**Background**

Restaurants and hotels short of staff want a life-size waiter and reception robot: a figure in a long dress that greets guests, holds two trays and follows tape on the floor. They buy it from a catalogue, set it up themselves and call a local technician for repairs. We are a small maker of display figures and light machines.

**Goals**

- Build 120 a year.
- Carry 15 kg on both trays together, or all of it on the upper one.
- Give each tray a flat area of at least 420 x 240 mm, between 650 and 1,150 mm above the floor.
- Travel at 0.4 m/s or more, and turn on the spot within a 1.4 m circle.
- Work 8 hours on a charge, at 24 V and an average of 45 W.
- Speak, show a face, and take a table number from staff.

**Constraints**

- Height 1.4 to 1.8 m, width up to 700 mm, length up to 950 mm, empty mass up to 75 kg.
- Indoor level floors, uneven by up to 5 mm, dry or freshly mopped. Drinks get spilled round the trays.
- The floor carries magnetic tape, 30 mm wide and 1.2 mm thick, with 13.56 MHz tags at the stops. Table tops are 730 to 750 mm high.
- If it touches a person or a table, the contact must stay soft until the robot stands still, on any of these floors.
- Two stop buttons at different heights must cut the motors' power without software.
- With the full load on the upper tray, it must stay upright when tilted 10 degrees any way.
- A technician must reach the battery and the controller without taking the figure apart.
- Factory cost below 5,000 euros, and tooling for the whole product below 20,000 euros.
- We have no room for wet fibreglass work.

# The design

### Three load cases

I put the empty robot at 55 kg nominal. Its groups add up to nearer 63 kg, so the loads use 63 kg empty and 78 kg laden. The empty centre of mass is estimated at 51 mm ahead of the drive axle and 415 mm up. With 15 kg on the upper tray (315 mm ahead, 1,065 mm up), it moves to 102 mm ahead and 540 mm up.

Three cases govern: an emergency stop with that load, all 15 kg over one hand, and the 10 degree tilt.

### Choosing the layout

| Question | Chosen | Alternative, and why it loses |
|---|---|---|
| Floor contact | Two sprung drive wheels amidships, four castors | Rigid drive wheels: a 5 mm hollow leaves one hanging between the castors |
| Tray support | Steel cores in the arms, on a mast | Posts from the chassis: they pierce the nose cover, which then can't slide off |
| Skin | Formed ABS halves | Injection moulding: moulds for a skirt 760 mm high would use up the tool budget |
| Wheel bearing | Wheel on the gearhead's shaft | Own axle and belt: more bearings and cost, for about 200 N at 34 mm overhang |

The wheels' axle lies under the middle of the figure, so the robot turns about the figure's own axis. The trays' padded front corner sweeps the largest circle, about 1.25 m.

A frame of 540 x 330 mm gives the tray area with some to spare. It stands just ahead of the dress. The front castors touch the floor 312 mm ahead, under the trays' middle.

### Grip without lifting the tail

Each gearmotor hangs on a 4.76 mm steel swing arm. Its spring gives 2.2 N/mm x 28.7 mm = 63 N. Through levers of 243 and 165 mm that is 93 N at the tyre, and the drive's own weight adds about 42 N: 135 N in all.

The arm's pivot is 165 mm ahead of the axle and only 45 mm up, so braking takes just 45/165 = 0.27 of its own force off the tyre's load. At a friction of 0.6 each tyre brakes with 70 N. The two pitch the laden robot forward with 140 N x 0.54 m = 76 N m. On a flat floor about 88 N m is available before the rear castors lift.

Starting at 0.5 m/s² takes 39 N, and rolling about 15 N. That is 2 N m per wheel. The 60 W motor with its 50:1 gearhead gives 7 N m rated and 14 N m peak, at 60 rpm. On the 150 mm wheel this makes 0.47 m/s. The supplier must confirm the shaft's radial rating.

### Stopping inside the padding

Foam edges run along the front of the nose and of both shelves. They give 75 mm and switch within 8 mm. The laden robot needs 0.4² / (2 x 140/78) = 45 mm on a dry, flat floor, and 55 mm with both drive wheels in a 5 mm hollow. That leaves 12 mm, or about 30 ms, for the relay. At the gearmotors' full 0.47 m/s the hollow would take 76 mm, 9 mm more than there is, so the controller holds the top speed at 0.4 m/s. The lower shelf's edge spans heights of 710 to 750 mm, where it meets table tops.

The edges and both buttons lie in one series chain that feeds the motor relay's coil. When the relay drops, its other contact puts a 4.7 ohm resistor across the drivers' supply, which brakes the motors. That pull fades as they slow, so a latch on the main board also pulls the drivers' brake lines low, without software. Whether this uses the tyres' full grip is to be tested. Seven ultrasonic sensors look ahead, so that contact is the exception.

### From hand to floor

With all 15 kg over one hand, that arm takes 147 N plus half of the tray frame, 184 N in all. At 315 mm this is 58 N m. The 25.4 x 3 mm tube has a section modulus of 1,061 mm³, so it sees 55 MPa.

A mast post also takes about 28 N m in an emergency stop. Its 25.4 x 1.9 mm square tube sees 86 N m / 1,230 mm³ = 70 MPa, and about 20 MPa more from the sideways lever. S235 yields at 235 MPa.

The mast stands on pillars between three plates. The lowest is 6.35 mm steel, which keeps weight low. The two decks are 3.04 mm aluminium, to save mass.

On its castors alone, the empty robot would tip at a sideways push of about 618 N x 0.171 / 1.19 = 89 N at the shoulder, with the castors turned inward. From ahead it would take 618 N x 0.222 / 1.19 = 115 N, with the rear castors turned forward. The usual push test asks for a fifth of its weight, 124 N. So six acetal feet hang under the chassis plate: four at the sides, with their toes 310 mm out, and two behind, 270 mm back. They clear the floor by 8 mm, as a castor in a 5 mm hollow lowers them by about 6 mm.

The feet help least with the castors turned outward. The figure then leans by 8 mm in 93 mm before they touch, which brings its centre of mass 36 mm nearer to the toes, and the drive wheel on that side still lifts with 128 N. It takes (618 x 0.274 - 128 x 0.11) / 1.19 = 130 N to tip it. From ahead, with the rear castors trailing, it takes 618 x 0.258 / 1.19 = 134 N.

With the full load the test asks for 153 N, and the robot fails it. From behind, over the front castors, 765 x 0.210 / 1.19 = 135 N tips it; sideways, with the load over one hand, (765 x 0.225 - 128 x 0.11) / 1.19 = 133 N does. It needs feet ahead too, with toes about 400 mm ahead of the axle, and longer ones at the sides, with toes about 340 mm out.

### A dress formed in halves

The figure narrows at the waist, so a one-piece shell would lock on its mould. Skirt, chest and head split at the flanks instead. The sides of skirt and chest lean by 2 degrees, and a strip or rib backs each seam.

The base is two covers that slide off, one forward and one backward. Their flanges run in an open slot of 8.8 mm under the hem, and a sponge cord closes the gap.

| Pieces | Material | Process |
|---|---|---|
| Skirt, chest, head, arm shells, base covers, trays | ABS | Vacuum-formed, trimmed |
| Hands, shoulder caps, ears, lock keeper | ABS | Printed |
| Waist and neck collars | PETG | Printed |
| Speaker bezels | ABS | Turned |
| Door and its frame | Steel DC01 | Laser-cut |
| Chassis plate, swing arms, hem and cover brackets | Steel S235 | Laser-cut, bent where needed |
| Mast, arm cores | Steel S235 | Sawn or bent tube and laser-cut plate, welded |
| Decks, switch panel | Aluminium 5052 | Laser-cut, bent where needed |
| Pillars, wheel hubs | Free-cutting steel | Turned |
| Feet | Acetal | Sawn from plate, drilled |
| Tray frame | Stainless steel 304 | Sawn and laser-cut, welded, polished |

Gearmotors, wheels, castors, battery, drivers, sensors, safety edges, screen and lock are bought.

### Wiring that lets go

One loom climbs the mast. Head, chest, skirt, right arm and tray frame each have a connector, so each goes on ready wired. Round the trays the sensor and edge leads end in a sealed junction box. Motor leads have slack for the suspension. The main fuses, breaker, charging socket and power switch sit behind a locked door in the skirt.

### Building and servicing it

1. Fit castors, feet, drives and main board to the chassis plate.
2. Add the pillars and decks, then the mast, switch panel and battery.
3. Lower the bonded skirt over the mast, and slide on the base covers.
4. Lower the chest, and bolt on the arms and the tray frame.
5. Add the head, sash and scarf.

For a new battery, pull out the cord, unscrew the covers and draw the nose cover forward to unplug the speakers. Then slide the rear cover off, unplug the pack and remove two angles. The pack then slides out backward. The controller lies under the nose cover.

### Check against the brief

- **Volume:** no piece needs a hard production mould, which suits 120 a year, and none needs wet fibreglass work. The hours for printing, welding and bonding are to be worked out.
- **Payload:** met by calculation for static strength, at 55 MPa in the arm and about 90 MPa in the mast, against a yield of 235 MPa. Fatigue at the welds is still to be worked out.
- **Trays:** met; about 480 x 274 mm flat, 766 and 1,015 mm up.
- **Speed:** met on dry floors, at 0.4 m/s; missed on wet ones, where soft contact allows 0.35 m/s, or 0.31 m/s where there are 5 mm hollows.
- **Turning:** met; 1.25 m.
- **Running time:** 480 Wh x 0.8 / 45 W = 8.5 h. The 45 W and the usable share of 0.8 are to be tested; 8 h takes 0.75.
- **Speech, face, table number:** met by two speakers, a face board behind the visor and a touch screen.
- **Size:** met; 1,592 high, 620 wide over the feet, 852 mm long.
- **Mass:** met on estimate, 55 to 63 kg; to be weighed.
- **Uneven floor:** met for the drive wheels, which move 8 mm each way. The castors are unsprung, so one can hang and the figure can rock; to be tested.
- **Tape and tags:** a magnetic sensor and a tag reader hang 25 and 31 mm above the floor; reading is to be tested.
- **Soft contact:** missed. Ahead, on dry floors, the edges are enough by calculation, with the brakes and the relay's delay to be tested. With both drive wheels in a 5 mm hollow the springs press less, the tyres brake with about 114 N, and the robot needs 0.4² / (2 x 114/78) = 55 mm. On wet floors, at a friction of 0.3, the robot needs 83 mm on the flat, so speed must drop to 0.35 m/s there, and to 0.31 m/s with both drive wheels in such a hollow. At 0.35 m/s only 67 - 64 = 3 mm, or about 9 ms, is left for the relay; if the relay is slower, the speed must drop further. To hold 0.4 m/s even there, where stopping takes 0.4² / (2 x 62/78) = 101 mm, the front foam must give 120 mm; that adds about 60 mm of length and widens the turning circle to 1.37 m. The sensors in the nose and under the lower shelf must move away from the deeper foam, which would block their beams. Only 120 - 8 - 101 = 11 mm is left for the relay's delay, so the wet grip must be measured first, and foam so deep but only 40 mm high tested for folding. Its sides and back have no padding, and can touch someone as it turns. Base and tray frame need safety edges there too, in the same chain; their depth and a limit on turning speed have to be worked out within the brief's sizes. The side feet's toes stand out about 18 mm past the covers, and about 48 mm once lengthened, so the base's edges must reach beyond them. The width limit of 700 mm then leaves only 10 mm a side for that, so turning must be slow.
- **Stop buttons:** met; at 1,160 and 840 mm, in the relay's chain.
- **Tilt:** met by calculation, less up to 1.5 degrees for rocking on the wheels' springs; 21 degrees forward, 17 sideways with the castors turned inward, and still 13 if the load then stands over one hand.
- **Spills:** to be tested.
- **Service access:** met; only the base's covers come off, and the figure stays whole.
- **Cost:** not costed, neither the robot against 5,000 euros nor its tooling against 20,000; both must be priced before release. Formed shells, tube frames and wheels straight on the gearheads serve it.

These are the weak spots. Over the side feet the empty robot passes the push test by only 5%, by calculation; it is to be tried. Laden, it fails until the feet are changed. On flat floors that grip better than about 0.75, a laden stop can lift the rear castors. With both drive wheels on a 5 mm rise the springs press harder, 135 + 24 = 159 N at each tyre, and a grip of about 0.48 is enough. Braking must be limited to 50 N x 0.075 m = 3.8 N m per wheel: that pitches the robot with 100 N x 0.54 m = 54 N m, where about 70 N m is available on such a rise, and stops it from 0.4 m/s in 0.4² / (2 x 100/78) = 62 mm, which leaves only 67 - 62 = 5 mm, or about 12 ms, for the relay. Whether these drivers can do so is to be tested. Nothing senses obstacles behind, so the robot must not reverse until the edges there are in. There is no parking brake, so a push can roll it away; whether the buyer needs one is still to be asked.

The model that follows has neither the deeper foam with its moved sensors nor the edges at the sides and back, nor the added and longer feet yet. I won't release it until they and the limits on turning speed and braking are in.

design.py (build123d, millimetres) builds the pieces and their assembly, and ends with product, the parts list, where each made piece names the folder of its shop programs. Part 1 of 4:

FILE: design.py
"""Tape-guided waiter and reception robot: a rigid figure with two trays on a two-wheel chassis. It faces +y."""

import math
from bisect import bisect
from functools import cache
from itertools import accumulate

from build123d import *


# ---- Stock
LIGHT, DECK, PLATE, HEAVY, THICK = 1.9, 3.04, 4.76, 6.35, 7.94  # metal sheet
WALL, ARM_WALL, VISOR_WALL, TRAY_WALL = 3, 2.5, 2, 2.5
BOARD_ABS, RING_ABS = 4, 8  # flat ABS
SEAM, BOND, DRAFT = 0.1, 0.15, 2  # glue lines at an edge and under a backing strip; lean of the shells' flanks
PARTING = 0.075  # each half of a shell ends so far from the plane between them
EDGE_BREAK = 0.3  # on cut edges that a hand meets: chamfered on the chassis plate, door frame and screen bars, tumbled on smaller pieces
CLEAR = {3: 3.4, 4: 4.5, 5: 5.5, 6: 6.6, 8: 9}  # clearance holes, ISO 273

# ---- Chassis: three plates on pillars
CHASSIS_Z, CHASSIS_W, CHASSIS_FRONT, CHASSIS_REAR, CHASSIS_RADII = 70, 530, 372, -245, (70, 95)
NOSE_CUT = ((85, 303), (85, 210), (155, 210))  # between the main board and each front castor
DECK_W, DECK_L, DECK_R = 420, 380, 118
PILLAR_AF, PILLAR_L, PILLAR_STUD, PILLAR_THREAD, PILLAR_DRILL = 15.875, 103.2, 17, 17, 22
PILLAR_RELIEF_D, PILLAR_RELIEF_W = 6.2, 2.5
INNER_PILLAR, FRONT_PILLAR, REAR_PILLAR = (90, 85), (140, 120), (158, -138)
CHASSIS_TOP = CHASSIS_Z + HEAVY
MID_Z = CHASSIS_TOP + PILLAR_L
MID_TOP = MID_Z + DECK
TOP_Z = MID_TOP + PILLAR_L
TOP_TOP = TOP_Z + DECK
DRIVE_WINDOW = ((22, -56), (134, -56), (134, -108), (196, -108), (196, -86), (251, -86), (251, 84), (196, 84), (196, 118), (158, 118), (158, 56), (22, 56))
DRIVE_SHIFT = 18  # a drive rises through its window so far outboard of its place
FRONT_CASTOR, REAR_CASTOR, CASTOR_HOLES = (195, 335), (193, -194), 48  # as far out as they can swivel inside the base; the front pair touches under the trays' middle, which keeps the tail down in a skid
GROMMET_HOLE, GROMMET_BORE, GROMMET_RIM, GROMMET_LIP = 30, 24, 35, 2.5
CHASSIS_WAY, MOTOR_WAY, POWER_WAY, LOOM_WAY = (0, 143), (58, -72), (-21, -35), (21, 35)
BRACKET_TURNS, BRACKET_LEAN, BRACKET_RISE, BRACKET_GAP, BRACKET_W, BRACKET_FOOT, BRACKET_HOLES = (34, 31), 8.5, 19, 0.6, 24, 56, (30, 46)  # for the base's covers
TAB_X, TAB_W, TAB_DROP, TAB_RELIEF, TAB_PITCH, TAB_SCREW_DROP = 185, 110, 28, 4, 70, 18  # on the top deck, for the skirt
HEM_X, HEM_FOOT, HEM_SCREW_X, HEM_PAD_W = TAB_X + 0.2, 35, 163, 26
TILT_FOOT = ((262, 8), (310, 8), (310, 20), (284, 22), (264, CHASSIS_Z), (208, CHASSIS_Z), (208, 60), (244, 60))  # outline: distance out, and height; the toe passes under the covers
TILT_FOOT_W, TILT_FOOT_HOLES, SIDE_FEET, REAR_FOOT = 30, (216, 234), (225, -110), (75, 40)  # the rear pair is set 40 ahead, so that its toes end inside the base's outline

# ---- Wheel drives on sprung swing arms
WHEEL_D, WHEEL_W, WHEEL_X, WHEEL_WEB, WHEEL_PCD = 150, 40, 200, 8, 46
AXLE_Z = WHEEL_D / 2
GEAR_X, GEAR_FRAME, GEAR_L, GEAR_OFFSET, GEAR_PCD, GEAR_BOSS = 166, 90, 60, 18, 104, 34  # 90 mm frame gearhead
MOTOR_L, ENCODER_D, ENCODER_L = 57, 56, 20
SHAFT_D, SHAFT_SHOULDER, SHAFT_L = 15, 7, 41
KEY_W, KEY_L, KEY_FROM, KEYWAY_TO = 5, 25, 11, 9.8  # DIN 6885
HUB_D, HUB_L, HUB_FLANGE_D, HUB_FLANGE_T, HUB_WASHER_T = 30, 35, 60, 9, 4
HUB_X = GEAR_X + SHAFT_SHOULDER
PIVOT_Y, PIVOT_Z, PIVOT_X, PIVOT_D, SWING = 165, 45, 142, 12, 2.8  # low and far ahead: a tyre's load changes by only 0.27 of its pull
TUBE_D, TUBE_L, BUSH_D, BUSH_PRESS, BUSH_L, BUSH_FLANGE_D, BUSH_FLANGE_T = 25, 60, 18, 0.04, 12, 24, 3
SUPPORT_GAP, SUPPORT_L, SUPPORT_HOLES = TUBE_L + 2 * BUSH_FLANGE_T + 0.8, 60, (28, 42)
PIN_D, PIN_L, PIN_HEAD_D, PIN_HEAD_T, PIN_GROOVE_D, PIN_GROOVE_W = 11.96, 78, 17, 3, 9, 1.15
PIN_GRIP = SUPPORT_GAP + 2 * DECK + 0.6
BOSS_R, ARM_NECK_Y = 17.5, 115
SEAT_Z, SEAT_X, SEAT_W, SPRING_AT, BUFFER_AT = 103.5, 118, 44, (145, -78), (124, -78)
SPRING_D, SPRING_WIRE, SPRING_COILS, SPRING_FREE = 25, 2.2, 9, 100  # 135 N at each tyre, which leaves load on the rear castors under full trays, pulling or braking
SPRING_L = MID_Z - SEAT_Z - PLATE
BUFFER_D, BUFFER_H = 15, 15
GUIDE_D, GUIDE_L, GUIDE_THREAD, GUIDE_DRILL = 17, 44.2, 15, 19

# ---- Battery, sensors and electronics
BATTERY, BATTERY_Y, BATTERY_PLAY = (240, 110, 95), -160, 0.5
PACK_PLUG, PACK_PLUG_Y = (22, 12, 16), -43
ANGLE_W, ANGLE_LEG, ANGLE_HOLE, ANGLE_X = 24, 25, 16, 25
STRAP_W, STRAP_FOOT, STRAP_HOLE, PAD_T, PAD_SQUEEZE = 40, 25, 16, 3, 1
TAPE_SENSOR, TAPE_Y, TAPE_Z = (180, 17, 40), 200, 25
READER, READER_Y, READER_Z = (90, 24, 34), 112, 31
HANGER_W, HANGER_FOOT, HANGER_DROP, HANGER_HOLE, HANGER_PITCH, HANGER_SLOT_Z = 90, 28, 40, 17, 60, 24
DRIVER, DRIVER_AT = (76, 112, 34), (140, 5)
CONVERTER, CONVERTER_AT = (58, 86, 28), (-45, -138)
VOICE, VOICE_AT = (48, 84, 22), (0, 148)
RADIO, RADIO_AT = (30, 66, 16), (60, -145)
RESISTOR, RESISTOR_AT = (30, 72, 16), (10, 0)
MODULE_FLANGE, MODULE_EAR = 2, 11
BOARD_T, STANDOFF_L = 1.6, 10
MAIN_BOARD, MAIN_AT, MAIN_HOLES = (150, 100), (0, 245), (138, 88)  # on the chassis plate, ahead of the decks
MAIN_PLUGS = {"supply": (-50, -42), "relay": (-34, -42), "charger": (-21, -42), "stop": (-8, -42), "face": (5, -42), "rack": (22, -42), "radio": (42, -42), "hip stop": (58, -42),
              "left driver": (-67, 0), "right driver": (67, 0), "tape": (-45, 42), "reader": (-27, 42), "nose": (-5, 42), "voice": (45, 42)}
SONAR_Z, SONAR_TURNS, SONAR_D, SONAR_HOLE, SONAR_L = 120, (122, 90, 58), 18, 18.5, 28  # the beams pass over the nose's safety edge
SONAR_SAGS = (0.5, 0.3, 0.5)  # of the nose's wall under each sensor's nut
EDGE_H, EDGE_DEPTH, EDGE_FOOT, EDGE_ROUND = 40, 100, 3, 12
EDGE_NUT_D, EDGE_NUT_L, EDGE_NIPPLE, LEAD_HOLE = 7, 11, (7.6, 3, 2), 8  # rivet nuts in an edge's foot; the nipple round its lead: across, bore, length
NOSE_EDGE_Z, NOSE_EDGE_W, NOSE_EDGE_R, NOSE_EDGE_TURNS, EDGE_LEAD_TURN = 53, 560, 70, (53, 65, 115, 127), 110
JUNCTION, JUNCTION_WALL, JUNCTION_HOLES = (110, 38, 34), 2, 76
GLAND_AF, GLAND_L, GLAND_BORE, GLAND_ROW, GLAND_HEIGHTS = 11, 14, 4.8, 8, (11, 25)  # M8, four in each end of a junction box
TERMINALS, TERMINAL_PITCH, TERMINAL_W, TERMINAL_H = ("out", "link", "in", "minus", "B", "A", "plus"), 8, 10, 10  # minus lies between the stop chain and the bus
TEE_D, TEE_L, TEE_H, M12_THREAD, M12_PLUG_L = 15, 36, 22, 9, 38  # M12, IEC 61076-2-101
FRAME_GROMMET = (LEAD_HOLE, 6.2, 10, 1)  # hole, bore, rim, lip
CLIP_RISE, CLIP_BORE, CLIP_XS = 13, 8.6, (228, 165)  # behind the lower safety edge
POLE_PITCH, SOCKET_L, PLUG_L, PLUG_NOSE, PLUG_H, SOCKET_SEAT = 3, 17, 8, 6, 8, 7  # Micro-Fit 3.0
TIE_AT, TIE_W, TIE_T = 16, 3.6, 1
PANEL_Y, PANEL_Z, PANEL_H, PANEL_BOLTS = -70, 510, 210, 160
RAIL_Z, RAIL_L, RAIL_HOLES, RAIL_H, RAIL_DEPTH = 555, 178, 120, 35, 7.5  # EN 60715
RAIL_PITCH, RAIL_FIRST, DEVICE_H, DEVICE_DEPTH, SENSE_W = 18, -72, 82, 68, 6.6
SOCKET_AT, SOCKET_HOLE, SWITCH_AT, SWITCH_HOLE = (-62, 445), 16.3, (0, 455), 20.2
HIP_SOCKET_AT, SOCKET_CUT = (28, 432), (7.2, 8.2)

# ---- Mast, shoulders and neck
POST, POST_WALL, POST_X, POST_L = 25.4, 1.9, 70, 944.4
FOOT, FOOT_WINDOW, GUSSET, VENT_D = (216, 200), (90, 130), (68, 90), 10
FOOT_TOP = TOP_TOP + PLATE
HEAD_PLATE, HEAD_PLATE_R, HEAD_PLATE_Z = (172, 90), 26, FOOT_TOP + POST_L
SHOULDER_Z, FLANGE, FLANGE_DROP, FLANGE_BOLTS = 1190, (72, 46), 4, 50
DOWEL_AT, DOWEL_D, DOWEL_SEAT, DOWEL_HOLE = (20, -18), 6, 5.97, 6.1
FLANGE_X = POST_X + POST / 2 + THICK
CORE_D, CORE_WALL, CORE_BEND, CORE_END = 25.4, 3, 50, 350
CRUSH_D, CRUSH_WALL, CRUSH_L, CRUSH_HOLE = 14.287, 3, 28, 14.5  # sleeves through the cores; their bore lets each hand screw float by 1.6
TIE_HEIGHTS, LOOM_AT = (700, 900, 1100), (50, 0)
NECK_BORE, NECK_FLANGE_D, NECK_FLANGE_T, NECK_PCD, NECK_PILOT = 36, 88, 6, 72, 46
SPIGOT_D, SPIGOT_L, SLEEVE_D, SLEEVE_L, NECK_SCREW_DROP = 50, 35, 60, 22, 12

# ---- Outer skin. Rows: height, half width, depth behind, depth ahead, fullness (2 is an ellipse), and the fullness ahead where it differs
FLOOR_GAP, BASE_TOP, YOKE_Z, WAIST_GAP = 30, 292, 1057, 4
HEM_Z, CHEST_Z, COLLAR_Z = TOP_TOP + PLATE + BOARD_ABS, YOKE_Z + WAIST_GAP, HEAD_PLATE_Z + HEAVY
BASE_ROWS = ((30, 295, 272, 400, 3.8, 6), (80, 292, 269, 398, 3.8, 6), (150, 280, 258, 388, 3.7, 5.4), (220, 263, 241, 324, 3.5, 3.9), (262, 249, 226, 260, 3.3, 3.3), (282, 239, 216, 224, 3.15, 3.15),
             (292, 229, 206, 206, 3, 3))  # depth and fullness ahead
BASE_SPLIT, BASE_GAP, BASE_WINDOW, BASE_WINDOW_R = 85, 0.6, (390, 350), 100
LAP, LAP_LIFT, LAP_SCREW = (44, 90), 12, (12, 30)
BODY_ROWS = ((292, 223, 200, 200, 3.1), (310, 223, 200, 200, 3.1), (425, 210, 187, 184, 3), (545, 197, 175, 168, 3), (662, 184, 163, 153, 2.9), (748, 173, 152, 141, 2.8), (820, 161, 139, 130, 2.7),
             (882, 145, 121, 117, 2.6), (930, 129, 104, 105, 2.5), (980, 121, 94, 98, 2.4), (1015, 123, 94, 100, 2.4), (1058, 133, 98, 109, 2.4), (1090, 145, 101, 122, 2.5), (1128, 156, 104, 132, 2.6),
             (1165, 161, 102, 124, 2.6), (1198, 159, 94, 104, 2.6), (1220, 149, 85, 88, 2.5), (1234, 133, 78, 79, 2.4), (1245, 112, 72, 72, 2.3))  # depth ahead
CAP_ROWS = ((0, 52, 85, 62, 2.4), (12, 57, 88, 71, 2.4), (30, 59, 88, 74, 2.3), (52, 58, 85, 71, 2.2), (75, 51, 72, 57, 2.2), (88, 42, 56, 39, 2.1), (99, 28, 34, 14, 2.1))
CAP_Z, CAP_END_Z, CAP_TILT, CAP_WALL = 1134, 1093, 42, 2.5
HEAD_R, HEAD_Z, HEAD_UP, HEAD_DOWN, HEAD_FULL = 146, 1435, 157, 182, 2.35
NECK_Z = COLLAR_Z + BOARD_ABS
FLOOR_Z = NECK_Z + SPIGOT_L + NECK_FLANGE_T
CHIN_Z = FLOOR_Z + BOARD_ABS + SEAM
LUG_TURNS, LUG_R, LUG_W, LUG_H, INSERT_D, INSERT_L = (0, 180, 270), 76, 24, 11, 5, 8  # the head's shell is screwed to its floor
EAR_D, EAR_X, EAR_Z, EAR_PEG_D, EAR_PEG_HOLE, EAR_PEG_Y = 98, 148.5, 1448, 6, 6.2, 20
FACE, FACE_R, FACE_Z, VISOR_LAP = (196, 124), 58, 1445, 10
FACE_BOARD, FACE_HOLES, FACE_Y, FACE_PLUG, FACE_BRACKET_W = (160, 96), (76, 76), 75, (0, -38), 96
ARM_X, ARM_R, ARM_TOP, ELBOW_Z, ELBOW_R, WRIST_Y, WRIST_R = 201, 35, 1170, 968, 44, 235, 25
FORMER_HEIGHTS, FORMER_FLATS = (1025, 1120), 53
STRIP_W, RIB_T, RIB_W, ARM_RIB_W, ARM_RIB_END, NECK_COLLAR_H = 30, 12, 8, 5, 175, 18  # backing of the seams
PALM_ROWS = ((8, 16, 24, 8, 2.1), (28, 27, 30, 19, 2.3), (55, 38, 31, 24, 2.7), (90, 42, 30, 24, 3), (114, 42, 28, 23, 3), (127, 40, 17, 22, 3), (135, 37, 3, 20, 2.6))
PALM_MID, HAND_SPIGOT, HAND_SCREWS, HAND_HOLE, SPACER_D, SPACER_L = 10, 15, (280, 335), 19, 14, 18
PALM_H = CRUSH_L / 2 + SPACER_L
WRIST_WAY_DROP, WRIST_WAY_FALL, WRIST_WAY_D, WRIST_SLOT_L, WRIST_GROMMET_L = 19, 0.15, 7, 20, 24  # the tray frame's cable leaves the right wrist
FINGERS, FINGER_D = ((-29, 52), (-10, 68), (9, 74), (28, 66)), 18  # place across and length
SHOULDER_WINDOW = (FLANGE[0] + 6, FLANGE[1] + 6)
HEM_WINDOW, HEM_WINDOW_R, SEAL_D, SEAL_INSET, COLLAR_LAP, COLLAR_PLAY = (300, 316), 100, 7.5, 6, 18, 1
CHEST_STOP, HIP_STOP, STOP_FLAT, STOP_HOLE = (1160, 120), (840, 38), 1.6, 22.5  # height and turn of the stop buttons

# ---- Flank speakers and door
FLANK_X, FLANK_Z, FLANK_TILT = 275.5, 152, 12
BEZEL_D, BEZEL_H, GRILLE_D, GRILLE_T, GRILLE_HOLE, GRILLE_PITCH = 148, 12, 122, 0.91, 5, 8.5
SPEAKER_D, SPEAKER_CUT, SPEAKER_PCD, SPEAKER_FLANGE = 116, 94, 106, 1.5
DOOR_Y, DOOR_Z, DOOR_LEAN = -169.3, 512, 6.5
DOOR, DOOR_GAP, DOOR_FRAME, DOOR_WINDOW, DOOR_RECESS = (164, 228), 1, (194, 256), (150, 212), 129.5
FRAME_SCREWS = ((-92, -58), (-92, 58), (0, -121.5), (0, 121.5), (90, -104), (90, 104))
HINGE_D, HINGE_L, HINGE_PIN, HINGE_LIFT, HINGE_RING, HINGE_PITCH = 10, 50, 6, 18, 1, 140
DOOR_SWING = 204  # until the door lies on the skirt
LOCK_X, LOCK_D, LOCK_FLAT, LOCK_L, LOCK_HEAD, LOCK_HEADH, LOCK_PLUG = 56, 19, 16, 16, 23, 2.5, 13
LOCK_AF, LOCK_NUT, LOCK_DOOR, LOCK_CAM, LOCK_CAMW, LOCK_CAMT, LOCK_SCREW, LOCK_KEYW, LOCK_KEYL = 22, 3, 2, 35, 16, 2, 8, 7.5, 16
KEEPER_X, KEEPER_W, KEEPER_L, KEEPER_FLAT, KEEPER_RAMP = 77, 16, 44, 16, 3

# ---- Trays
RACK_W, RACK_L, RACK_Y, RACK_Z, RACK_H = 540, 330, 315, 755, 302
RACK_TUBE, RACK_WALL, GUARD_DROP = 12.7, 1.2, 8
BEARER, BAR, BAR_X = (15.875, 12.7), 7.938, ARM_X / 3  # under the trays
SONAR_X, SONAR_DROP, SONAR_TAB, SONAR_HEIGHTS = 134, 17, (30, 32), (655, 866)  # under the lower safety edge and on the front uprights: their beams pass both edges
RAIL_EDGE_DROPS, RAIL_EDGE_R, EDGE_TAB, EDGE_BRACKET_W = (33, 9), 40, (30, 17), 44  # from each shelf to the middle of its safety edge; the lower one meets table tops
GRIP, GRIP_LAP, GRIP_HOLE, GRIP_BAR = (125, 76), 24, (97, 26), 14  # of the upper tray
TRAY, TRAY_H, TRAY_R, TRAY_DRAFT = (508, 302), 35, 26, 12
SHELVES = (RACK_Z + BAR, ELBOW_Z + PALM_H + BEARER[1])  # the trays lie here, fenced by the rails, and lift out
SCREEN, SCREEN_Z, SCREEN_HOLES, DISPLAY, SCREEN_BAR_W = (190, 120, 22), 925, (150, 80), (154.1, 85.9), 18
TEE_AT, FRAME_LEAD_Z, SONAR_LEAD_Z = (50, -10), 911, 863  # the tee on the screen's back, and where the leads go into the front uprights

# ---- Scarf and sash. The sash's edges are pairs of (height, turn) on the drape, from the right shoulder to the left hip
SCARF_ROWS = ((0, 92, 62, 62, 2.2), (7, 98, 68, 70, 2.2), (14, 92, 63, 66, 2.2), (21, 95, 67, 72, 2.2), (28, 88, 62, 66, 2.2), (35, 91, 65, 68, 2.2), (40, 85, 60, 62, 2.2))
DRAPE_ROWS = ((430, 223, 192, 190, 2.8), (580, 229, 172, 163, 2.6), (690, 214, 154.3, 143.5, 2.5), (800, 196, 146, 136, 2.4), (870, 166, 132, 126, 2.5), (960, 134, 112, 113, 2.5), (1058, 140, 104, 119, 2.4),
              (1128, 158, 104, 132, 2.6), (1165, 165, 104, 127, 2.6), (1205, 163, 96, 104, 2.6), (1222, 151, 87, 88, 2.5), (1234, 133, 80, 81, 2.4), (1252, 110, 75, 77, 2.3), (1267, 101, 72, 76, 2.2), (1286, 96, 70, 73, 2.2))
SASH_EDGES = (((1283, 0), (1235, 0)), ((1283, 32), (1227, 18)), ((1278, 62), (1203, 32)), ((1238, 82), (1148, 42)), ((1160, 97), (1060, 54)), ((1062, 117), (965, 75)),
              ((960, 153), (860, 97)), ((850, 174), (765, 113)), ((745, 178), (655, 130)), ((655, 179), (550, 143)), ((612, 179), (490, 150)))
CLOTH, FRINGE_L, FRINGE_TAPE, FRINGE_PITCH, FRINGE_GAP = 1.2, 50, 8, 6, 2

# ---- Bought plate castor
CASTOR_D, CASTOR_W, CASTOR_H, CASTOR_OFF = 50, 20, 70, 23  # wheel, height, trail
CASTOR_PL, CASTOR_PT, CASTOR_HOLE, CASTOR_T = 60, 2, 6.2, 2  # plate and fork
CASTOR_HUB, CASTOR_AXLE, CASTOR_RACE, CASTOR_RH = 24, 6, 40, 8

# ---- Standard screws, nuts and washers: head diameter and height, key; across flats and height
CAP_HEADS = {4: (7, 4, 3), 5: (8.5, 5, 4), 6: (10, 6, 5), 8: (13, 8, 6)}
BUTTON_HEADS = {3: (5.7, 1.65, 2), 4: (7.6, 2.2, 2.5), 8: (14, 4.4, 5)}
NUTS = {3: (5.5, 4), 4: (7, 5), 5: (8, 6.2), 8: (13, 9.2)}
CLINCH_NUTS, CLINCH_HOLE = {3: (6.3, 1.5), 4: (7.9, 2), 5: (8.7, 2)}, {3: 4.2, 4: 5.4, 5: 6.4}
WASHERS, WASHER_T, HEAVY_WASHER = {3: (7, 3.2), 4: (9, 4.3), 5: (10, 5.3)}, 0.5, (15, 5.3, 3)  # spring washers are pressed flat

UP, DOWN, AHEAD, BACK, RIGHT, LEFT = (0, 0, 1), (0, 0, -1), (0, 1, 0), (0, -1, 0), (1, 0, 0), (-1, 0, 0)
SIDES = (1, -1)  # right, left
ON = (Align.CENTER, Align.CENTER, Align.MIN)
UNDER = (Align.CENTER, Align.CENTER, Align.MAX)


# ======== Places

def sin(degrees):
    return math.sin(math.radians(degrees))


def cos(degrees):
    return math.cos(math.radians(degrees))


def corners(x, y, about=(0, 0)):
    return [(about[0] + a * x, about[1] + b * y) for a in SIDES for b in SIDES]


def grid(pitch, about=(0, 0)):
    return corners(pitch[0] / 2, pitch[1] / 2, about)


def circle(pcd, count, start=0):
    return [(pcd / 2 * cos(start + 360 * k / count), pcd / 2 * sin(start + 360 * k / count)) for k in range(count)]


def both(x, y):
    return [(s * x, y) for s in SIDES]


def at(point, way=UP, across=None):
    """A place whose z points that way."""
    return (Plane(point, across, way) if across else Plane(origin=point, z_dir=way)).location


def axle(side, x):
    """On a wheel's axis: z points outward, x up."""
    return at((side * x, 0, AXLE_Z), (side, 0, 0), UP)


def pivot(side, x):
    return at((side * x, PIVOT_Y, PIVOT_Z), (side, 0, 0), UP)


def flank(side):
    return Plane((side * FLANK_X, 0, FLANK_Z), (0, side, 0), (side * cos(FLANK_TILT), 0, sin(FLANK_TILT)))


def cap_plane(side):
    return Plane((side * ARM_X, 0, CAP_Z), BACK, (-side * sin(CAP_TILT), 0, cos(CAP_TILT)))


def ears(size, about, turned=False):
    reach = size[1] / 2 - MODULE_EAR / 2
    return [(about[0] + s * reach * turned, about[1] + s * reach * (not turned)) for s in SIDES]


DOOR_PLANE = Plane((0, DOOR_Y, DOOR_Z), RIGHT, (0, -cos(DOOR_LEAN), sin(DOOR_LEAN)))
PANEL_PLANE = Plane((0, PANEL_Y, 0), RIGHT, BACK)
FACE_PLANE = Plane((0, FACE_Y, FACE_Z), LEFT, AHEAD)
SCREEN_PLANE = Plane((RACK_W / 2 - RACK_TUBE, RACK_Y, SCREEN_Z), AHEAD, RIGHT)
WRIST_WAY = Plane((0, 0, -WRIST_WAY_DROP), RIGHT, (0, 1, -WRIST_WAY_FALL))
OUTER_PILLARS = both(*FRONT_PILLAR) + both(*REAR_PILLAR)
PILLARS = corners(*INNER_PILLAR) + OUTER_PILLARS
CASTORS = both(*FRONT_CASTOR) + both(*REAR_CASTOR)
CASTOR_SCREWS = [p for c in CASTORS for p in grid((CASTOR_HOLES, CASTOR_HOLES), c)]
SUPPORT_SCREWS = [p for c in both(PIVOT_X, PIVOT_Y) for p in grid(SUPPORT_HOLES, c)]
GEAR_SCREWS = [(GEAR_OFFSET + x, y) for x, y in circle(GEAR_PCD, 4, 45)]
BATTERY_X, BATTERY_HALF = BATTERY[0] / 2 + BATTERY_PLAY, BATTERY[1] / 2 + BATTERY_PLAY
ANGLES = [(x, y, 90 * s) for s in SIDES for x, y in both(ANGLE_X, BATTERY_Y + s * BATTERY_HALF)]
ANGLE_SCREWS = [(x + ANGLE_HOLE * cos(a), y + ANGLE_HOLE * sin(a)) for x, y, a in ANGLES]
STRAP_SCREWS = both(BATTERY_X + STRAP_HOLE, BATTERY_Y)
HANGERS = (TAPE_Y - TAPE_SENSOR[1] / 2, READER_Y - READER[1] / 2)
HANGER_SCREWS = [p for y in HANGERS for p in both(HANGER_PITCH / 2, y - HANGER_HOLE)]
TILT_FEET = [*(at((0, y, 0), UP, (s, 0, 0)) for y in SIDE_FEET for s in SIDES), *(at((*p, 0), UP, BACK) for p in both(*REAR_FOOT))]
TILT_FOOT_SCREWS = [tuple((place * Pos(x, 0)).position)[:2] for place in TILT_FEET for x in TILT_FOOT_HOLES]
MODULE_SCREWS = [*(p for c in both(*DRIVER_AT) for p in ears(DRIVER, c)), *ears(CONVERTER, CONVERTER_AT, True), *ears(VOICE, VOICE_AT, True), *ears(RADIO, RADIO_AT), *ears(RESISTOR, RESISTOR_AT, True)]
MID_WAYS, TOP_WAYS = both(*MOTOR_WAY), [POWER_WAY, LOOM_WAY]
RING_SCREWS = corners(HEM_SCREW_X, TAB_PITCH / 2)
UPRIGHTS = corners((RACK_W - RACK_TUBE) / 2, (RACK_L - RACK_TUBE) / 2, (0, RACK_Y))
RACK_FRONT = RACK_Y + RACK_L / 2
UPRIGHT_X, UPRIGHT_Y = UPRIGHTS[0]
LOW_SONARS = [Plane((s * SONAR_X, RACK_FRONT, SONAR_HEIGHTS[0]), LEFT, AHEAD) for s in SIDES]
HIGH_SONARS = [Plane((s * (RACK_W / 2 - RACK_TUBE - SONAR_DROP), RACK_FRONT, SONAR_HEIGHTS[1]), (0, 0, s), AHEAD) for s in SIDES]
RAIL_EDGES = [Plane((0, RACK_FRONT, z - drop), LEFT, AHEAD) for z, drop in zip(SHELVES, RAIL_EDGE_DROPS)]
FRAME_JUNCTION = Plane(RAIL_EDGES[0].origin, RIGHT, BACK)
TEE_PLANE = Plane(SCREEN_PLANE.from_local_coords(TEE_AT), AHEAD, LEFT)
TEE_PORTS = [Plane(TEE_PLANE.from_local_coords((s * TEE_L / 2, 0, TEE_H)), UP, (0, s, 0)) for s in SIDES]  # to the frame, from the wrist
GRIP_PLANES = [Plane((s * TRAY[0] / 2, RACK_Y, SHELVES[1] + SEAM + TRAY_H), (0, -s, 0), (-s * cos(TRAY_DRAFT), 0, sin(TRAY_DRAFT))).offset(TRAY_WALL + SEAM) for s in SIDES]
# The connectors in the leads, each at its socket's mouth: snapped into the face bracket over the neck and into the switch panel; tied on in the shoulder windows
LEAD_JOINTS = {"face": Plane((0, 0, FLOOR_Z + BOARD_ABS - SOCKET_SEAT), RIGHT, DOWN), "stop": Plane((-150, (CORE_D + PLUG_H) / 2, SHOULDER_Z), UP, LEFT),
               "hip stop": Plane(PANEL_PLANE.from_local_coords((*HIP_SOCKET_AT, SOCKET_SEAT)), RIGHT, BACK)}
BUS_JOINT = Plane((150, (CORE_D + PLUG_H) / 2, SHOULDER_Z), DOWN, RIGHT)


# ======== The sculpted bodies that the shells are cut from

def row_at(rows, z):
    """The sizes at height z, on curves that pass through the rows and never overshoot them; straight on past the ends."""
    rates = [[(v - u) / (b[0] - a[0]) for u, v in zip(a, b)] for a, b in zip(rows, rows[1:])]
    slopes = [rates[0], *([2 * p * q / (p + q) if p * q > 0 else 0 for p, q in zip(a, b)] for a, b in zip(rates, rates[1:])), rates[-1]]
    if not rows[0][0] < z < rows[-1][0]:
        k = 0 if z <= rows[0][0] else -1
        return [v + s * (z - rows[k][0]) for v, s in zip(rows[k], slopes[k])]
    k = bisect([r[0] for r in rows], z) - 1
    h = rows[k + 1][0] - rows[k][0]
    t = (z - rows[k][0]) / h
    return [(1 + 2 * t) * (1 - t) ** 2 * a + t * (1 - t) ** 2 * h * p + t * t * (3 - 2 * t) * b + t * t * (t - 1) * h * q for a, b, p, q in zip(rows[k], rows[k + 1], slopes[k], slopes[k + 1])]


sizes_at = cache(row_at)


def skin_point(rows, z, turn, side, draft):
    """A point of the skin: turn runs from 0 at the right flank to 180 at the left, over the front (side 1) or the back (side -1)."""
    _, half, back, front, *fullness = sizes_at(rows, z)
    c, s, n = cos(turn), sin(turn), fullness[-1 if side > 0 else 0]
    r = (abs(c) ** n + abs(s) ** n) ** (-1 / n)
    y = (front if side > 0 else back) * r * s
    return (half - y * sin(draft)) * r * c, side * y, z


def skin_normal(rows, z, turn, side, draft):
    a, b, c, d = (skin_point(rows, z + dz, turn + dt, side, draft) for dz, dt in ((0, -0.1), (0, 0.1), (-1, 0), (1, 0)))
    u, v = [q - p for p, q in zip(a, b)], [q - p for p, q in zip(c, d)]
    n = u[1] * v[2], -u[0] * v[2], u[0] * v[1] - u[1] * v[0]
    return [side * k / math.hypot(*n) for k in n]


def skin_plane(rows, z, turn, draft, side=1):
    """The plane that touches the skin there."""
    n = Vector(*skin_normal(rows, z, turn, side, draft))
    return Plane(skin_point(rows, z, turn, side, draft), Vector(UP).cross(n), n)


def level_line(rows, z, side, inset=0.0, gap=0.0, draft=DRAFT):
    """Points on half of the level line at z, inset under the skin. It ends gap short of the parting plane (past it, if negative)."""
    points = []
    for turn in range(0, 181, 6):
        over = z
        for _ in range(3 if inset else 1):
            n = skin_normal(rows, over, turn, side, draft)
            over = round(z + inset * n[2], 2)
        x, y, _ = (p - inset * k for p, k in zip(skin_point(rows, over if inset else z, turn, side, draft), n))
        points.append((x, y, z) if turn % 180 else (x + math.copysign(sin(draft), x) * (side * y - gap), side * gap, z))
    return points


def levels(rows, low, high, column=1, step=14):
    """Heights at even steps along the flank, or along the line that another column of the rows gives."""
    fine = [row_at(rows, low + (high - low) * k / 400) for k in range(401)]
    run = [0, *accumulate(math.hypot(b[0] - a[0], b[column] - a[column]) for a, b in zip(fine, fine[1:]))]
    count = max(round(run[-1] / step), 24)
    return [low, *(fine[bisect(run, run[-1] * k / count)][0] for k in range(1, count)), high]


def level_ring(rows, z, inset, draft):
    """The level line once round, from the left flank."""
    return level_line(rows, z, 1, inset, 0, draft)[::-1] + level_line(rows, z, -1, inset, 0, draft)[1:]


@cache
def lofted(rows, low, high, inset=0.0, side=0, gap=0.0, draft=DRAFT):
    """The body between two heights, or only its front (side 1) or back (side -1) half."""
    heights = levels(rows, low, high)
    lines = [level_line(rows, z, side, inset, gap, draft) if side else level_ring(rows, z, inset, draft) for z in heights]
    skin = Face.make_surface_from_array_of_points(lines, tol=0.03, min_deg=3, max_deg=3)
    ends = [skin.edges().sort_by(Axis.Z)[k] for k in (0, -1)]
    if not side:
        return Solid(Shell([skin, *(Face(Wire([end])) for end in ends)]))
    chords = [Edge.make_line(end @ 0, end @ 1) for end in ends]
    parting = Face(Wire([*skin.edges().sort_by(Axis.Z)[1:3], *chords]))
    return Solid(Shell([skin, parting, *(Face(Wire(pair)) for pair in zip(ends, chords))]))


def level_face(z, inset):
    """The body's section at that height, on z = 0."""
    return Face(Wire([Edge.make_spline([(x, y, 0) for x, y, _ in level_line(BODY_ROWS, z, side, inset)]) for side in SIDES]))


@cache
def base_body(inset=0.0, past=0.0):
    rings = [level_ring(BASE_ROWS, z, inset, 0) for z in levels(BASE_ROWS, FLOOR_GAP - past, BASE_TOP + 6 * WALL, 3, 10)]
    body = Solid.make_loft([Wire([Edge.make_spline(ring, parameters=list(range(len(ring))))]) for ring in rings])
    body = body.split(Plane.XY.offset(BASE_TOP - inset), Keep.BOTTOM)
    for side in SIDES:  # a flat for each speaker
        body = body.split(flank(side).offset(-inset), Keep.BOTTOM)
    return body


@cache
def door_recess(inset=0.0):
    """What the flat recess for the door takes from the back of the skirt: a steep sill, and a gentle head."""
    sill, head = 62, 22
    low, high = -DOOR_RECESS - inset * sin(sill / 2) / cos(sill / 2), DOOR_RECESS + inset * sin(head / 2) / cos(head / 2)
    with BuildPart() as recess:
        with BuildSketch(Plane(DOOR_PLANE.origin, DOOR_PLANE.y_dir, RIGHT)):
            Polygon((low, -inset), (high, -inset), (high + 70 * cos(head), 70 * sin(head) - inset), (low - 35 * cos(sill), 35 * sin(sill) - inset), align=None)
        extrude(amount=200, both=True)
    return recess.part


def stop_plane(place):
    return skin_plane(BODY_ROWS, *place, DRAFT).offset(-STOP_FLAT)


def stop_seat(place, inset):
    """What the flat for a stop button takes from the skin."""
    with BuildPart() as seat:
        with Locations(stop_plane(place).offset(-inset)):
            Cylinder(60, 3 * WALL, align=ON)
    return seat.part


def sonar_planes():
    return [skin_plane(BASE_ROWS, SONAR_Z, turn, 0) for turn in SONAR_TURNS]


def nose_edge_plane(turn):
    return skin_plane(BASE_ROWS, NOSE_EDGE_Z, turn, 0)


def nose_junction():
    """Inside the nose cover, behind its safety edge."""
    wall = nose_edge_plane(90).offset(-WALL - BOND)
    return Plane(wall.origin, RIGHT, -wall.z_dir)


def nose_screw_planes():
    """Of the nose's safety edge; the first two screws also hold the junction box."""
    return [*(Plane(nose_edge_plane(90).location * Pos(*p)) for p in both(JUNCTION_HOLES / 2, 0)), *map(nose_edge_plane, NOSE_EDGE_TURNS)]


def lap_plane(side):
    """On the speaker's flat, across the joint of the base's covers: x points ahead."""
    return Plane(flank(side).from_local_coords((side * BASE_SPLIT, LAP_LIFT)), AHEAD, flank(side).z_dir)


def lap_screw_planes():
    return [Plane(lap_plane(side).location * Pos(LAP_SCREW[0], s * LAP_SCREW[1])) for side in SIDES for s in SIDES]


def bracket_places():
    """The brackets of the base's covers, the front pair first: x points outward, and the origin lies on the chassis plate under the screw."""
    depth = WALL + BRACKET_GAP
    planes = [skin_plane(BASE_ROWS, CHASSIS_TOP + BRACKET_RISE + depth * sin(BRACKET_LEAN), turn, 0, side).offset(-depth) for side, first in zip(SIDES, BRACKET_TURNS) for turn in (first, 180 - first)]
    return [at((p.origin.X, p.origin.Y, CHASSIS_TOP), UP, p.x_dir.cross(Vector(UP))) for p in planes]


BRACKET_LEG = Plane((0, 0, BRACKET_RISE), AHEAD, (cos(BRACKET_LEAN), 0, sin(BRACKET_LEAN)))


def cover_screw_planes():
    return [Plane(place * BRACKET_LEG.location).offset(WALL + BRACKET_GAP) for place in bracket_places()]


def bracket_screws():
    return [tuple((place * Pos(-x, 0)).position)[:2] for place in bracket_places() for x in BRACKET_HOLES]


def skirt_body(side, inset=0.0, past=0.0, gap=PARTING):
    body = lofted(BODY_ROWS, HEM_Z - past, YOKE_Z + past, inset, side, gap)
    return body.cut(stop_seat(HIP_STOP, inset) if side > 0 else door_recess(inset))


def chest_body(side, inset=0.0, past=0.0, gap=PARTING):
    body = lofted(BODY_ROWS, CHEST_Z - past, COLLAR_Z - SEAM + past, inset, side, gap)
    return body.cut(stop_seat(CHEST_STOP, inset)) if side > 0 else body


def head_profile(inset, low):
    """Radius and height of the head's skin, or of the surface inset under it, from the height low to the crown."""
    def point(turn):
        r = (abs(cos(turn)) ** HEAD_FULL + abs(sin(turn)) ** HEAD_FULL) ** (-1 / HEAD_FULL)
        return HEAD_R * r * cos(turn), HEAD_Z + (HEAD_UP if turn > 0 else HEAD_DOWN) * r * sin(turn)

    def under(turn):
        (r, z), (r0, z0), (r1, z1) = point(turn), point(turn - 0.1), point(turn + 0.1)
        step = math.hypot(r1 - r0, z1 - z0)
        return r - inset * (z1 - z0) / step, z + inset * (r1 - r0) / step

    first = min((k / 20 for k in range(-1700, 0)), key=lambda turn: abs(under(turn)[1] - low))
    return [(under(first)[0], low), *(under(first + (88 - first) * k / 24) for k in range(1, 25))]


@cache
def head_body(inset=0.0, low=CHIN_Z, facing=1):
    """The whole head; facing is the side that will be used, so that the surface starts on the other."""
    points = head_profile(inset, low)
    with BuildPart() as head:
        with BuildSketch(Plane((0, 0, 0), (0, -facing, 0), (-facing, 0, 0))):
            with BuildLine():
                Spline(*points)
                Polyline(points[-1], (0, points[-1][1]), (0, low), points[0])
            make_face()
        revolve(axis=Axis.Z)
    return head.part.solid()


@cache
def arm_body(inset=0.0, past=0.0):
    """Upper arm, elbow and forearm about the plane x = 0, running on past both ends by past."""
    r, wrist, bend = ARM_R - inset, ELBOW_Z + WRIST_R - inset, (0, ELBOW_R, ELBOW_Z + ELBOW_R)
    with BuildPart() as arm:
        with BuildSketch(Plane((0, 0, bend[2]), AHEAD, UP)) as upper:
            Circle(r)
        extrude(amount=ARM_TOP + past - bend[2])
        revolve(upper.sketch.faces(), Axis(bend, RIGHT), 90)
        with BuildSketch(Plane.YZ):
            with BuildLine():
                Spline((ELBOW_R, ELBOW_Z + r), (WRIST_Y, wrist), tangents=[(1, 0), (1, -0.02)])
                Polyline((WRIST_Y, wrist), *[(WRIST_Y + past, wrist - 0.02 * past)] * bool(past), (WRIST_Y + past, ELBOW_Z), (ELBOW_R, ELBOW_Z), (ELBOW_R, ELBOW_Z + r))
            make_face()
        revolve(axis=Axis((0, 0, ELBOW_Z), AHEAD))
    return arm.part.solid()


def tray_body(inset=0.0, past=0.0):
    """The tray as a solid, its floor on z = 0."""
    grow = past * sin(TRAY_DRAFT) / cos(TRAY_DRAFT) - inset / cos(TRAY_DRAFT)
    with BuildPart() as tray:
        with BuildSketch(Plane.XY.offset(TRAY_H + past)):
            RectangleRounded(TRAY[0] + 2 * grow, TRAY[1] + 2 * grow, TRAY_R + grow)
        extrude(amount=TRAY_H + past - inset, dir=DOWN, taper=TRAY_DRAFT)
        fillet(tray.edges().group_by(Axis.Z)[0], 8 - inset)
    return tray.part


# ======== Shells

def base_half(side):
    """The base's covers slide on from ahead (side 1) and from behind, with their flanges in the open slot between the top deck and the hem; the seal is pushed in afterwards."""
    with BuildPart() as cover:
        add(base_body())
        add(base_body(WALL, 2), mode=Mode.SUBTRACT)
        with BuildSketch(Plane.XY.offset(BASE_TOP)):
            RectangleRounded(*BASE_WINDOW, BASE_WINDOW_R)
        extrude(amount=2 * WALL, both=True, mode=Mode.SUBTRACT)
        split(bisect_by=Plane((0, BASE_SPLIT + side * BASE_GAP / 2, 0), RIGHT, (0, side, 0)))
        with Locations(*cover_screw_planes()):
            Cylinder(CLEAR[5] / 2, 4 * WALL, mode=Mode.SUBTRACT)
    return cover.part


def make_base_cover():  # taken off, it bares the battery and the drives
    with BuildPart() as cover:
        add(base_half(-1))
        with BuildSketch(*map(flank, SIDES)):
            Circle(SPEAKER_CUT / 2)
            with Locations(*circle(SPEAKER_PCD, 4, 45)):
                Circle(CLEAR[3] / 2)
        extrude(amount=2 * WALL, both=True, mode=Mode.SUBTRACT)
    return cover.part


def make_nose_cover():  # taken off, it bares the main board and the voice module
    with BuildPart() as cover:
        add(base_half(1))
        for planes, d in ((lap_screw_planes(), CLEAR[5]), (sonar_planes(), SONAR_HOLE), ([nose_edge_plane(EDGE_LEAD_TURN)], LEAD_HOLE), (nose_screw_planes(), CLEAR[5])):
            with Locations(*planes):
                Cylinder(d / 2, 4 * WALL, mode=Mode.SUBTRACT)
    return cover.part


def make_lap_plate():  # bonded into the base cover; the nose cover laps over it
    with BuildPart() as plate:
        with BuildSketch():
            RectangleRounded(*LAP, 8)
            add(holes(INSERT_D, [(LAP_SCREW[0], s * LAP_SCREW[1]) for s in SIDES]), mode=Mode.SUBTRACT)
        extrude(amount=RING_ABS)
    return plate.part


def make_skirt_front():
    with BuildPart() as skirt:
        add(skirt_body(1))
        add(skirt_body(1, WALL, 2, -2), mode=Mode.SUBTRACT)
        with Locations(stop_plane(HIP_STOP)):
            Cylinder(STOP_HOLE / 2, 4 * WALL, mode=Mode.SUBTRACT)
    return skirt.part


STRIP_ENDS = (HEM_Z + RING_ABS + 1, YOKE_Z - COLLAR_LAP - 2 * WAIST_GAP)


def make_skirt_strip():  # backs a seam of the skirt, and lines its halves up
    low, high = STRIP_ENDS
    with BuildPart() as strip:
        add(lofted(BODY_ROWS, low, high, WALL + BOND))
        add(lofted(BODY_ROWS, low - 2, high + 2, 2 * WALL + BOND), mode=Mode.SUBTRACT)
        Box(CHASSIS_W, STRIP_W, YOKE_Z, align=(Align.MIN, Align.CENTER, Align.MIN), mode=Mode.INTERSECT)
    return strip.part


def door_window():
    with BuildSketch(Plane((0, DOOR_Y, DOOR_Z), RIGHT, BACK)) as window:
        RectangleRounded(*DOOR_WINDOW, 10)
    return window.sketch.face()


def make_skirt_back():
    with BuildPart() as skirt:
        add(skirt_body(-1))
        add(skirt_body(-1, WALL, 2, -2), mode=Mode.SUBTRACT)
        extrude(door_window(), amount=20, both=True, mode=Mode.SUBTRACT)
        with BuildSketch(DOOR_PLANE):
            with Locations(*FRAME_SCREWS):
                Circle(2)
        extrude(amount=2 * WALL, both=True, mode=Mode.SUBTRACT)
    return skirt.part


def shoulder_window():
    with BuildSketch(Plane.YZ) as window:
        with Locations((0, SHOULDER_Z - FLANGE_DROP)):
            RectangleRounded(*SHOULDER_WINDOW, 12)
    return window.sketch.face()


def chest_half(side):
    with BuildPart() as chest:
        add(chest_body(side))
        add(chest_body(side, WALL, 2, -2), mode=Mode.SUBTRACT)
        extrude(shoulder_window(), amount=ARM_X, both=True, mode=Mode.SUBTRACT)
    return chest.part


def make_chest_back():
    return chest_half(-1)


def make_chest_front():
    with BuildPart() as chest:
        add(chest_half(1))
        with Locations(stop_plane(CHEST_STOP)):
            Cylinder(STOP_HOLE / 2, 4 * WALL, mode=Mode.SUBTRACT)
    return chest.part


def make_hem_ring():
    with BuildPart() as ring:
        with BuildSketch():
            add(level_face(HEM_Z + RING_ABS, WALL + SEAM))
            RectangleRounded(*HEM_WINDOW, HEM_WINDOW_R, mode=Mode.SUBTRACT)
            add(holes(CLEAR[5], RING_SCREWS), mode=Mode.SUBTRACT)
        extrude(amount=RING_ABS)
    return ring.part


def make_hem_pad():  # between the hem ring and a bracket: it makes the slot twice as high as the covers' unstretched sheet
    with BuildPart() as pad:
        with BuildSketch():
            RectangleRounded(HEM_PAD_W, TAB_W, 5)
            add(holes(CLEAR[5], [(0, s * TAB_PITCH / 2) for s in SIDES]), mode=Mode.SUBTRACT)
        extrude(amount=BOARD_ABS)
    return pad.part


def seam_rib(outer, inner, parting, thickness):
    """A flat rib astride a parting plane, between two bodies. Its edge is bonded to both halves of the shell, and lines them up."""
    side = parting.offset(thickness / 2)
    outline, opening = (body.split(side).faces().filter_by(side)[0] for body in (outer, inner))
    with BuildPart() as rib:
        extrude(outline, amount=thickness, dir=-parting.z_dir)
        extrude(opening, amount=thickness, dir=-parting.z_dir, mode=Mode.SUBTRACT)
    return rib.part


def make_chest_rib():  # from the waist collar to a shoulder window
    low, high = CHEST_Z + COLLAR_LAP + 1, SHOULDER_Z - FLANGE_DROP - SHOULDER_WINDOW[1] / 2 - 4
    with BuildPart() as rib:
        add(seam_rib(lofted(BODY_ROWS, low, high, WALL + SEAM, -1), lofted(BODY_ROWS, low - 2, high + 2, WALL + RIB_W, -1), Plane.XZ, RIB_T))
        split(bisect_by=Plane.YZ)
    return rib.part


def make_waist_collar():  # a tapered spigot that finds the top of the skirt; it is bonded into the chest
    top = CHEST_Z + COLLAR_LAP
    with BuildPart() as collar:
        add(lofted(BODY_ROWS, CHEST_Z, top, WALL + BOND))
        add(lofted(BODY_ROWS, YOKE_Z - COLLAR_LAP, CHEST_Z + 3, WALL + COLLAR_PLAY))
        add(lofted(BODY_ROWS, YOKE_Z - COLLAR_LAP - 1, top + 1, 2 * WALL + COLLAR_PLAY), mode=Mode.SUBTRACT)
    return collar.part


def make_neck_collar():  # backs the joints of the chest's halves and the neck plate, and finds the mast's top
    with BuildPart() as collar:
        add(lofted(BODY_ROWS, COLLAR_Z - NECK_COLLAR_H, COLLAR_Z - SEAM, WALL + BOND))
        extrude(level_face(COLLAR_Z - NECK_COLLAR_H + 2, WALL + BOND), amount=COLLAR_Z, dir=UP, mode=Mode.INTERSECT)  # blunts its rim
        with BuildSketch(Plane.XY.offset(COLLAR_Z)):
            RectangleRounded(*(size + 2 * COLLAR_PLAY for size in HEAD_PLATE), HEAD_PLATE_R + COLLAR_PLAY)
        extrude(amount=-NECK_COLLAR_H, mode=Mode.SUBTRACT)
        chamfer(collar.faces().sort_by(Axis.Z)[0].inner_wires()[0].edges(), 4)
    return collar.part


def make_neck_plate():
    with BuildPart() as plate:
        with BuildSketch():
            add(level_face(COLLAR_Z, 0))
            Circle(NECK_PILOT / 2 + 0.15, mode=Mode.SUBTRACT)
            with Locations(*circle(NECK_PCD, 3)):
                Circle(CLEAR[5] / 2 + 0.25, mode=Mode.SUBTRACT)
        extrude(amount=BOARD_ABS)
    return plate.part


def head_half(side):
    with BuildPart() as head:
        add(head_body(facing=side))
        add(head_body(WALL, CHIN_Z - 2, side), mode=Mode.SUBTRACT)
        split(bisect_by=Plane((0, side * PARTING, 0), RIGHT, (0, side, 0)))
        with BuildSketch(Plane.YZ):  # for the ears' pegs
            with Locations((side * EAR_PEG_Y, EAR_Z)):
                Circle(EAR_PEG_HOLE / 2)
        extrude(amount=EAR_X, both=True, mode=Mode.SUBTRACT)
    return head.part


def make_head_back():
    return head_half(-1)


def face_window():
    with BuildSketch(Plane((0, 0, FACE_Z), LEFT, AHEAD)) as window:
        RectangleRounded(*FACE, FACE_R)
    return window.sketch.face()


def make_head_front():
    with BuildPart() as head:
        add(head_half(1))
        extrude(face_window(), amount=EAR_X, dir=AHEAD, mode=Mode.SUBTRACT)
    return head.part


def make_head_rib():  # from lug to lug
    with BuildPart() as rib:
        add(seam_rib(head_body(WALL + SEAM, CHIN_Z - 2, -1), head_body(WALL + RIB_W, CHIN_Z - 4, -1), Plane.XZ, RIB_T))
        split(bisect_by=Plane.XY.offset(FLOOR_Z + BOARD_ABS + LUG_H + 1))
    return rib.part

def make_visor():
    with BuildPart() as visor:
        add(head_body(WALL + SEAM, CHIN_Z))
        add(head_body(WALL + SEAM + VISOR_WALL, CHIN_Z - 2), mode=Mode.SUBTRACT)
        with Locations(Plane((0, 0, FACE_Z), LEFT, AHEAD)):
            Box(FACE[0] + 2 * VISOR_LAP, FACE[1] + 2 * VISOR_LAP, EAR_X, align=ON, mode=Mode.INTERSECT)
    return visor.part


def make_head_floor():
    with BuildPart() as floor:
        with BuildSketch():
            Circle(round(head_profile(0, CHIN_Z)[0][0]))
            Circle(NECK_BORE / 2, mode=Mode.SUBTRACT)
            with Locations(*circle(NECK_PCD, 3, 90)):
                Circle(CLEAR[5] / 2, mode=Mode.SUBTRACT)
            with Locations(*[(LUG_R * cos(turn), LUG_R * sin(turn)) for turn in LUG_TURNS]):
                Circle(CLEAR[5] / 2, mode=Mode.SUBTRACT)
        extrude(amount=BOARD_ABS)
    return floor.part


def make_head_lug():
    with BuildPart() as lug:
        with Locations((LUG_R - 8, 0, FLOOR_Z + BOARD_ABS)):
            Box(HEAD_R - LUG_R, LUG_W, LUG_H, align=(Align.MIN, Align.CENTER, Align.MIN))
        add(head_body(WALL + SEAM, CHIN_Z - 2), mode=Mode.INTERSECT)
        with Locations((LUG_R, 0, CHIN_Z)):
            Hole(INSERT_D / 2)
    return lug.part


def make_ear():
    with BuildPart() as ear:
        with Locations(Plane((EAR_X, 0, EAR_Z), AHEAD, RIGHT)):
            Cylinder(EAR_D / 2, 20, align=UNDER)
            chamfer(ear.edges().sort_by(Axis.X)[-1], 1.5)
        add(head_body(-3 * SEAM), mode=Mode.SUBTRACT)
        with BuildSketch(Plane((EAR_X - 1, 0, EAR_Z), AHEAD, RIGHT)):  # pegs
            with Locations(*both(EAR_PEG_Y, 0)):
                Circle(EAR_PEG_D / 2)
        extrude(amount=-8)
    return ear.part


def make_right_shoulder_cap():  # its sloping floor lies on z = 0
    top, robot = CAP_ROWS[-1][0], cap_plane(1).location.inverse()
    with BuildPart() as cap:
        add(lofted(CAP_ROWS, 0, top, draft=0))
        add(lofted(CAP_ROWS, CAP_WALL, top - 4, CAP_WALL, draft=0), mode=Mode.SUBTRACT)
        add(lofted(BODY_ROWS, YOKE_Z - 20, COLLAR_Z, -2 * PARTING).moved(robot), mode=Mode.SUBTRACT)
        with BuildSketch(robot * Pos(ARM_X - ARM_R, 0, ARM_TOP + 1)):  # it slides over the arm from outside
            SlotCenterToCenter(2 * ARM_R, 2 * ARM_R + 1.2)
        extrude(amount=-100, mode=Mode.SUBTRACT)
        split(bisect_by=Plane(robot * Pos(0, 0, CAP_END_Z)))
    return cap.part


def make_left_shoulder_cap():
    return mirror(make_right_shoulder_cap(), Plane.XZ)


def arm_half(side):
    with BuildPart() as half:
        add(arm_body())
        add(arm_body(ARM_WALL, 2), mode=Mode.SUBTRACT)
        split(bisect_by=Plane((side * PARTING, 0, 0), AHEAD, (side, 0, 0)))
    return half.part


def make_arm_shell_a():  # the right half of either arm
    return arm_half(1)


def make_arm_shell_b():  # the left half of either arm
    return arm_half(-1)


def arm_rib(side):
    """Backs the seam on the front of an arm (side 1) or on its back; its corners lie against the two halves."""
    reach = lambda radius: side * math.sqrt((radius - ARM_WALL - PARTING) ** 2 - (RING_ABS / 2) ** 2)
    with BuildPart() as rib:
        with BuildSketch(Plane.YZ):
            with BuildLine():
                ends = []
                for r, wrist in ((reach(ARM_R) - side * depth, reach(WRIST_R) - side * depth) for depth in (0, ARM_RIB_W)):
                    Line((r, ARM_TOP), (r, ELBOW_Z + ELBOW_R))
                    CenterArc((ELBOW_R, ELBOW_Z + ELBOW_R), ELBOW_R - r, 180, 90)
                    Spline((ELBOW_R, ELBOW_Z + r), (WRIST_Y, ELBOW_Z + wrist), tangents=[(1, 0), (1, -0.02 * side)])
                    ends.append(((r, ARM_TOP), (WRIST_Y, ELBOW_Z + wrist)))
                for pair in zip(*ends):
                    Line(*pair)
            make_face()
        extrude(amount=RING_ABS / 2, both=True)
        split(bisect_by=Plane((0, ARM_RIB_END, 0), RIGHT, BACK))
    return rib.part


def make_arm_back_rib():
    return arm_rib(-1)


def make_arm_front_rib():
    return arm_rib(1)


def make_arm_former():
    with BuildPart() as former:
        with BuildSketch():
            Circle(ARM_R - ARM_WALL - SEAM)
            Rectangle(2 * ARM_R, FORMER_FLATS, mode=Mode.INTERSECT)
            with Locations((0, ARM_R / 2)):
                SlotCenterToCenter(ARM_R, CORE_D + 2 * SEAM, rotation=90, mode=Mode.SUBTRACT)
        extrude(amount=RING_ABS)
    return former.part


def digit(length, d):
    with BuildPart() as finger:
        Cone(d / 2, d / 2 - 1.5, length, align=ON)
        fillet(finger.edges().sort_by(Axis.Z)[-1], d / 2 - 3)
    return finger.part


@cache
def hand_body():  # a right hand, palm up; its origin is the middle of the wrist
    with BuildPart() as hand:
        with Locations(at((0, 0, 0), AHEAD, RIGHT)):
            Cone(WRIST_R, WRIST_R - 5, 42, align=ON)
            Cylinder(WRIST_R - ARM_WALL - SEAM, HAND_SPIGOT, align=UNDER)
        chamfer(hand.edges().sort_by(Axis.Y)[0], 1)
        add(lofted(PALM_ROWS, PALM_ROWS[0][0], PALM_ROWS[-1][0], draft=0).moved(at((0, 0, PALM_MID), AHEAD, LEFT)))
        for x, length in FINGERS:
            add(digit(length + 12, FINGER_D).moved(at((x, 112, PALM_H - FINGER_D / 2 - 2), (x / 400, 1, 0.03))))
        add(digit(66, FINGER_D + 3).moved(at((16, 44, 8), (0.42, 1, 0.16))))  # thumb
        split(bisect_by=Plane.XY.offset(PALM_H), keep=Keep.BOTTOM)
        with BuildSketch(Plane((0, -HAND_SPIGOT, 0), RIGHT, AHEAD)):  # for the core, and its sleeves with their welds
            Circle(CORE_D / 2 + 0.2)
            RectangleRounded(HAND_HOLE - 1, CRUSH_L + 0.6, 1)
        extrude(amount=CORE_END - WRIST_Y + HAND_SPIGOT + 1, mode=Mode.SUBTRACT)
        with Locations(*[(0, y - WRIST_Y, 0) for y in HAND_SCREWS]):  # the spacers in these holes carry the tray frame on the steel core
            Hole(HAND_HOLE / 2)
    return hand.part


def make_right_hand():
    with BuildPart() as hand:
        add(hand_body())
        with BuildSketch(WRIST_WAY):  # a groove, open below
            with Locations((0, WRIST_WAY_D / 2)):
                SlotCenterToCenter(WRIST_WAY_D, WRIST_WAY_D, rotation=90)
        extrude(amount=45, both=True, mode=Mode.SUBTRACT)
        with BuildSketch():  # a slot opens the groove into the core's channel, as far as the wall between them would be under 1.9
            with Locations((0, -HAND_SPIGOT)):
                Rectangle(WRIST_WAY_D, WRIST_SLOT_L, align=(Align.CENTER, Align.MIN))
        extrude(amount=-WRIST_R, mode=Mode.SUBTRACT)
    return hand.part


def make_left_hand():
    return mirror(hand_body(), Plane.YZ)


def make_speaker_bezel():
    with BuildPart() as bezel:
        Cylinder(BEZEL_D / 2, BEZEL_H, align=ON)
        fillet(bezel.edges().sort_by(Axis.Z)[-1], 6)
        Cylinder(SPEAKER_CUT / 2 + 1, BEZEL_H, align=ON, mode=Mode.SUBTRACT)
        Cylinder(SPEAKER_D / 2 + 0.4, SPEAKER_FLANGE, align=ON, mode=Mode.SUBTRACT)
        with Locations((0, 0, BEZEL_H - 1.5)):
            Cylinder(GRILLE_D / 2 + 0.3, 2, align=ON, mode=Mode.SUBTRACT)
        with Locations(*circle(SPEAKER_PCD, 4, 45)):
            Cylinder(1.15, BEZEL_H, align=ON, mode=Mode.SUBTRACT)
    return bezel.part


def make_speaker_grille():
    with BuildPart() as grille:
        with BuildSketch():
            Circle(GRILLE_D / 2)
            with Locations((0, 0), *[p for ring in range(1, 6) for p in circle(2 * ring * GRILLE_PITCH, 6 * ring)]):
                Circle(GRILLE_HOLE / 2, mode=Mode.SUBTRACT)
        extrude(amount=GRILLE_T)
    return grille.part
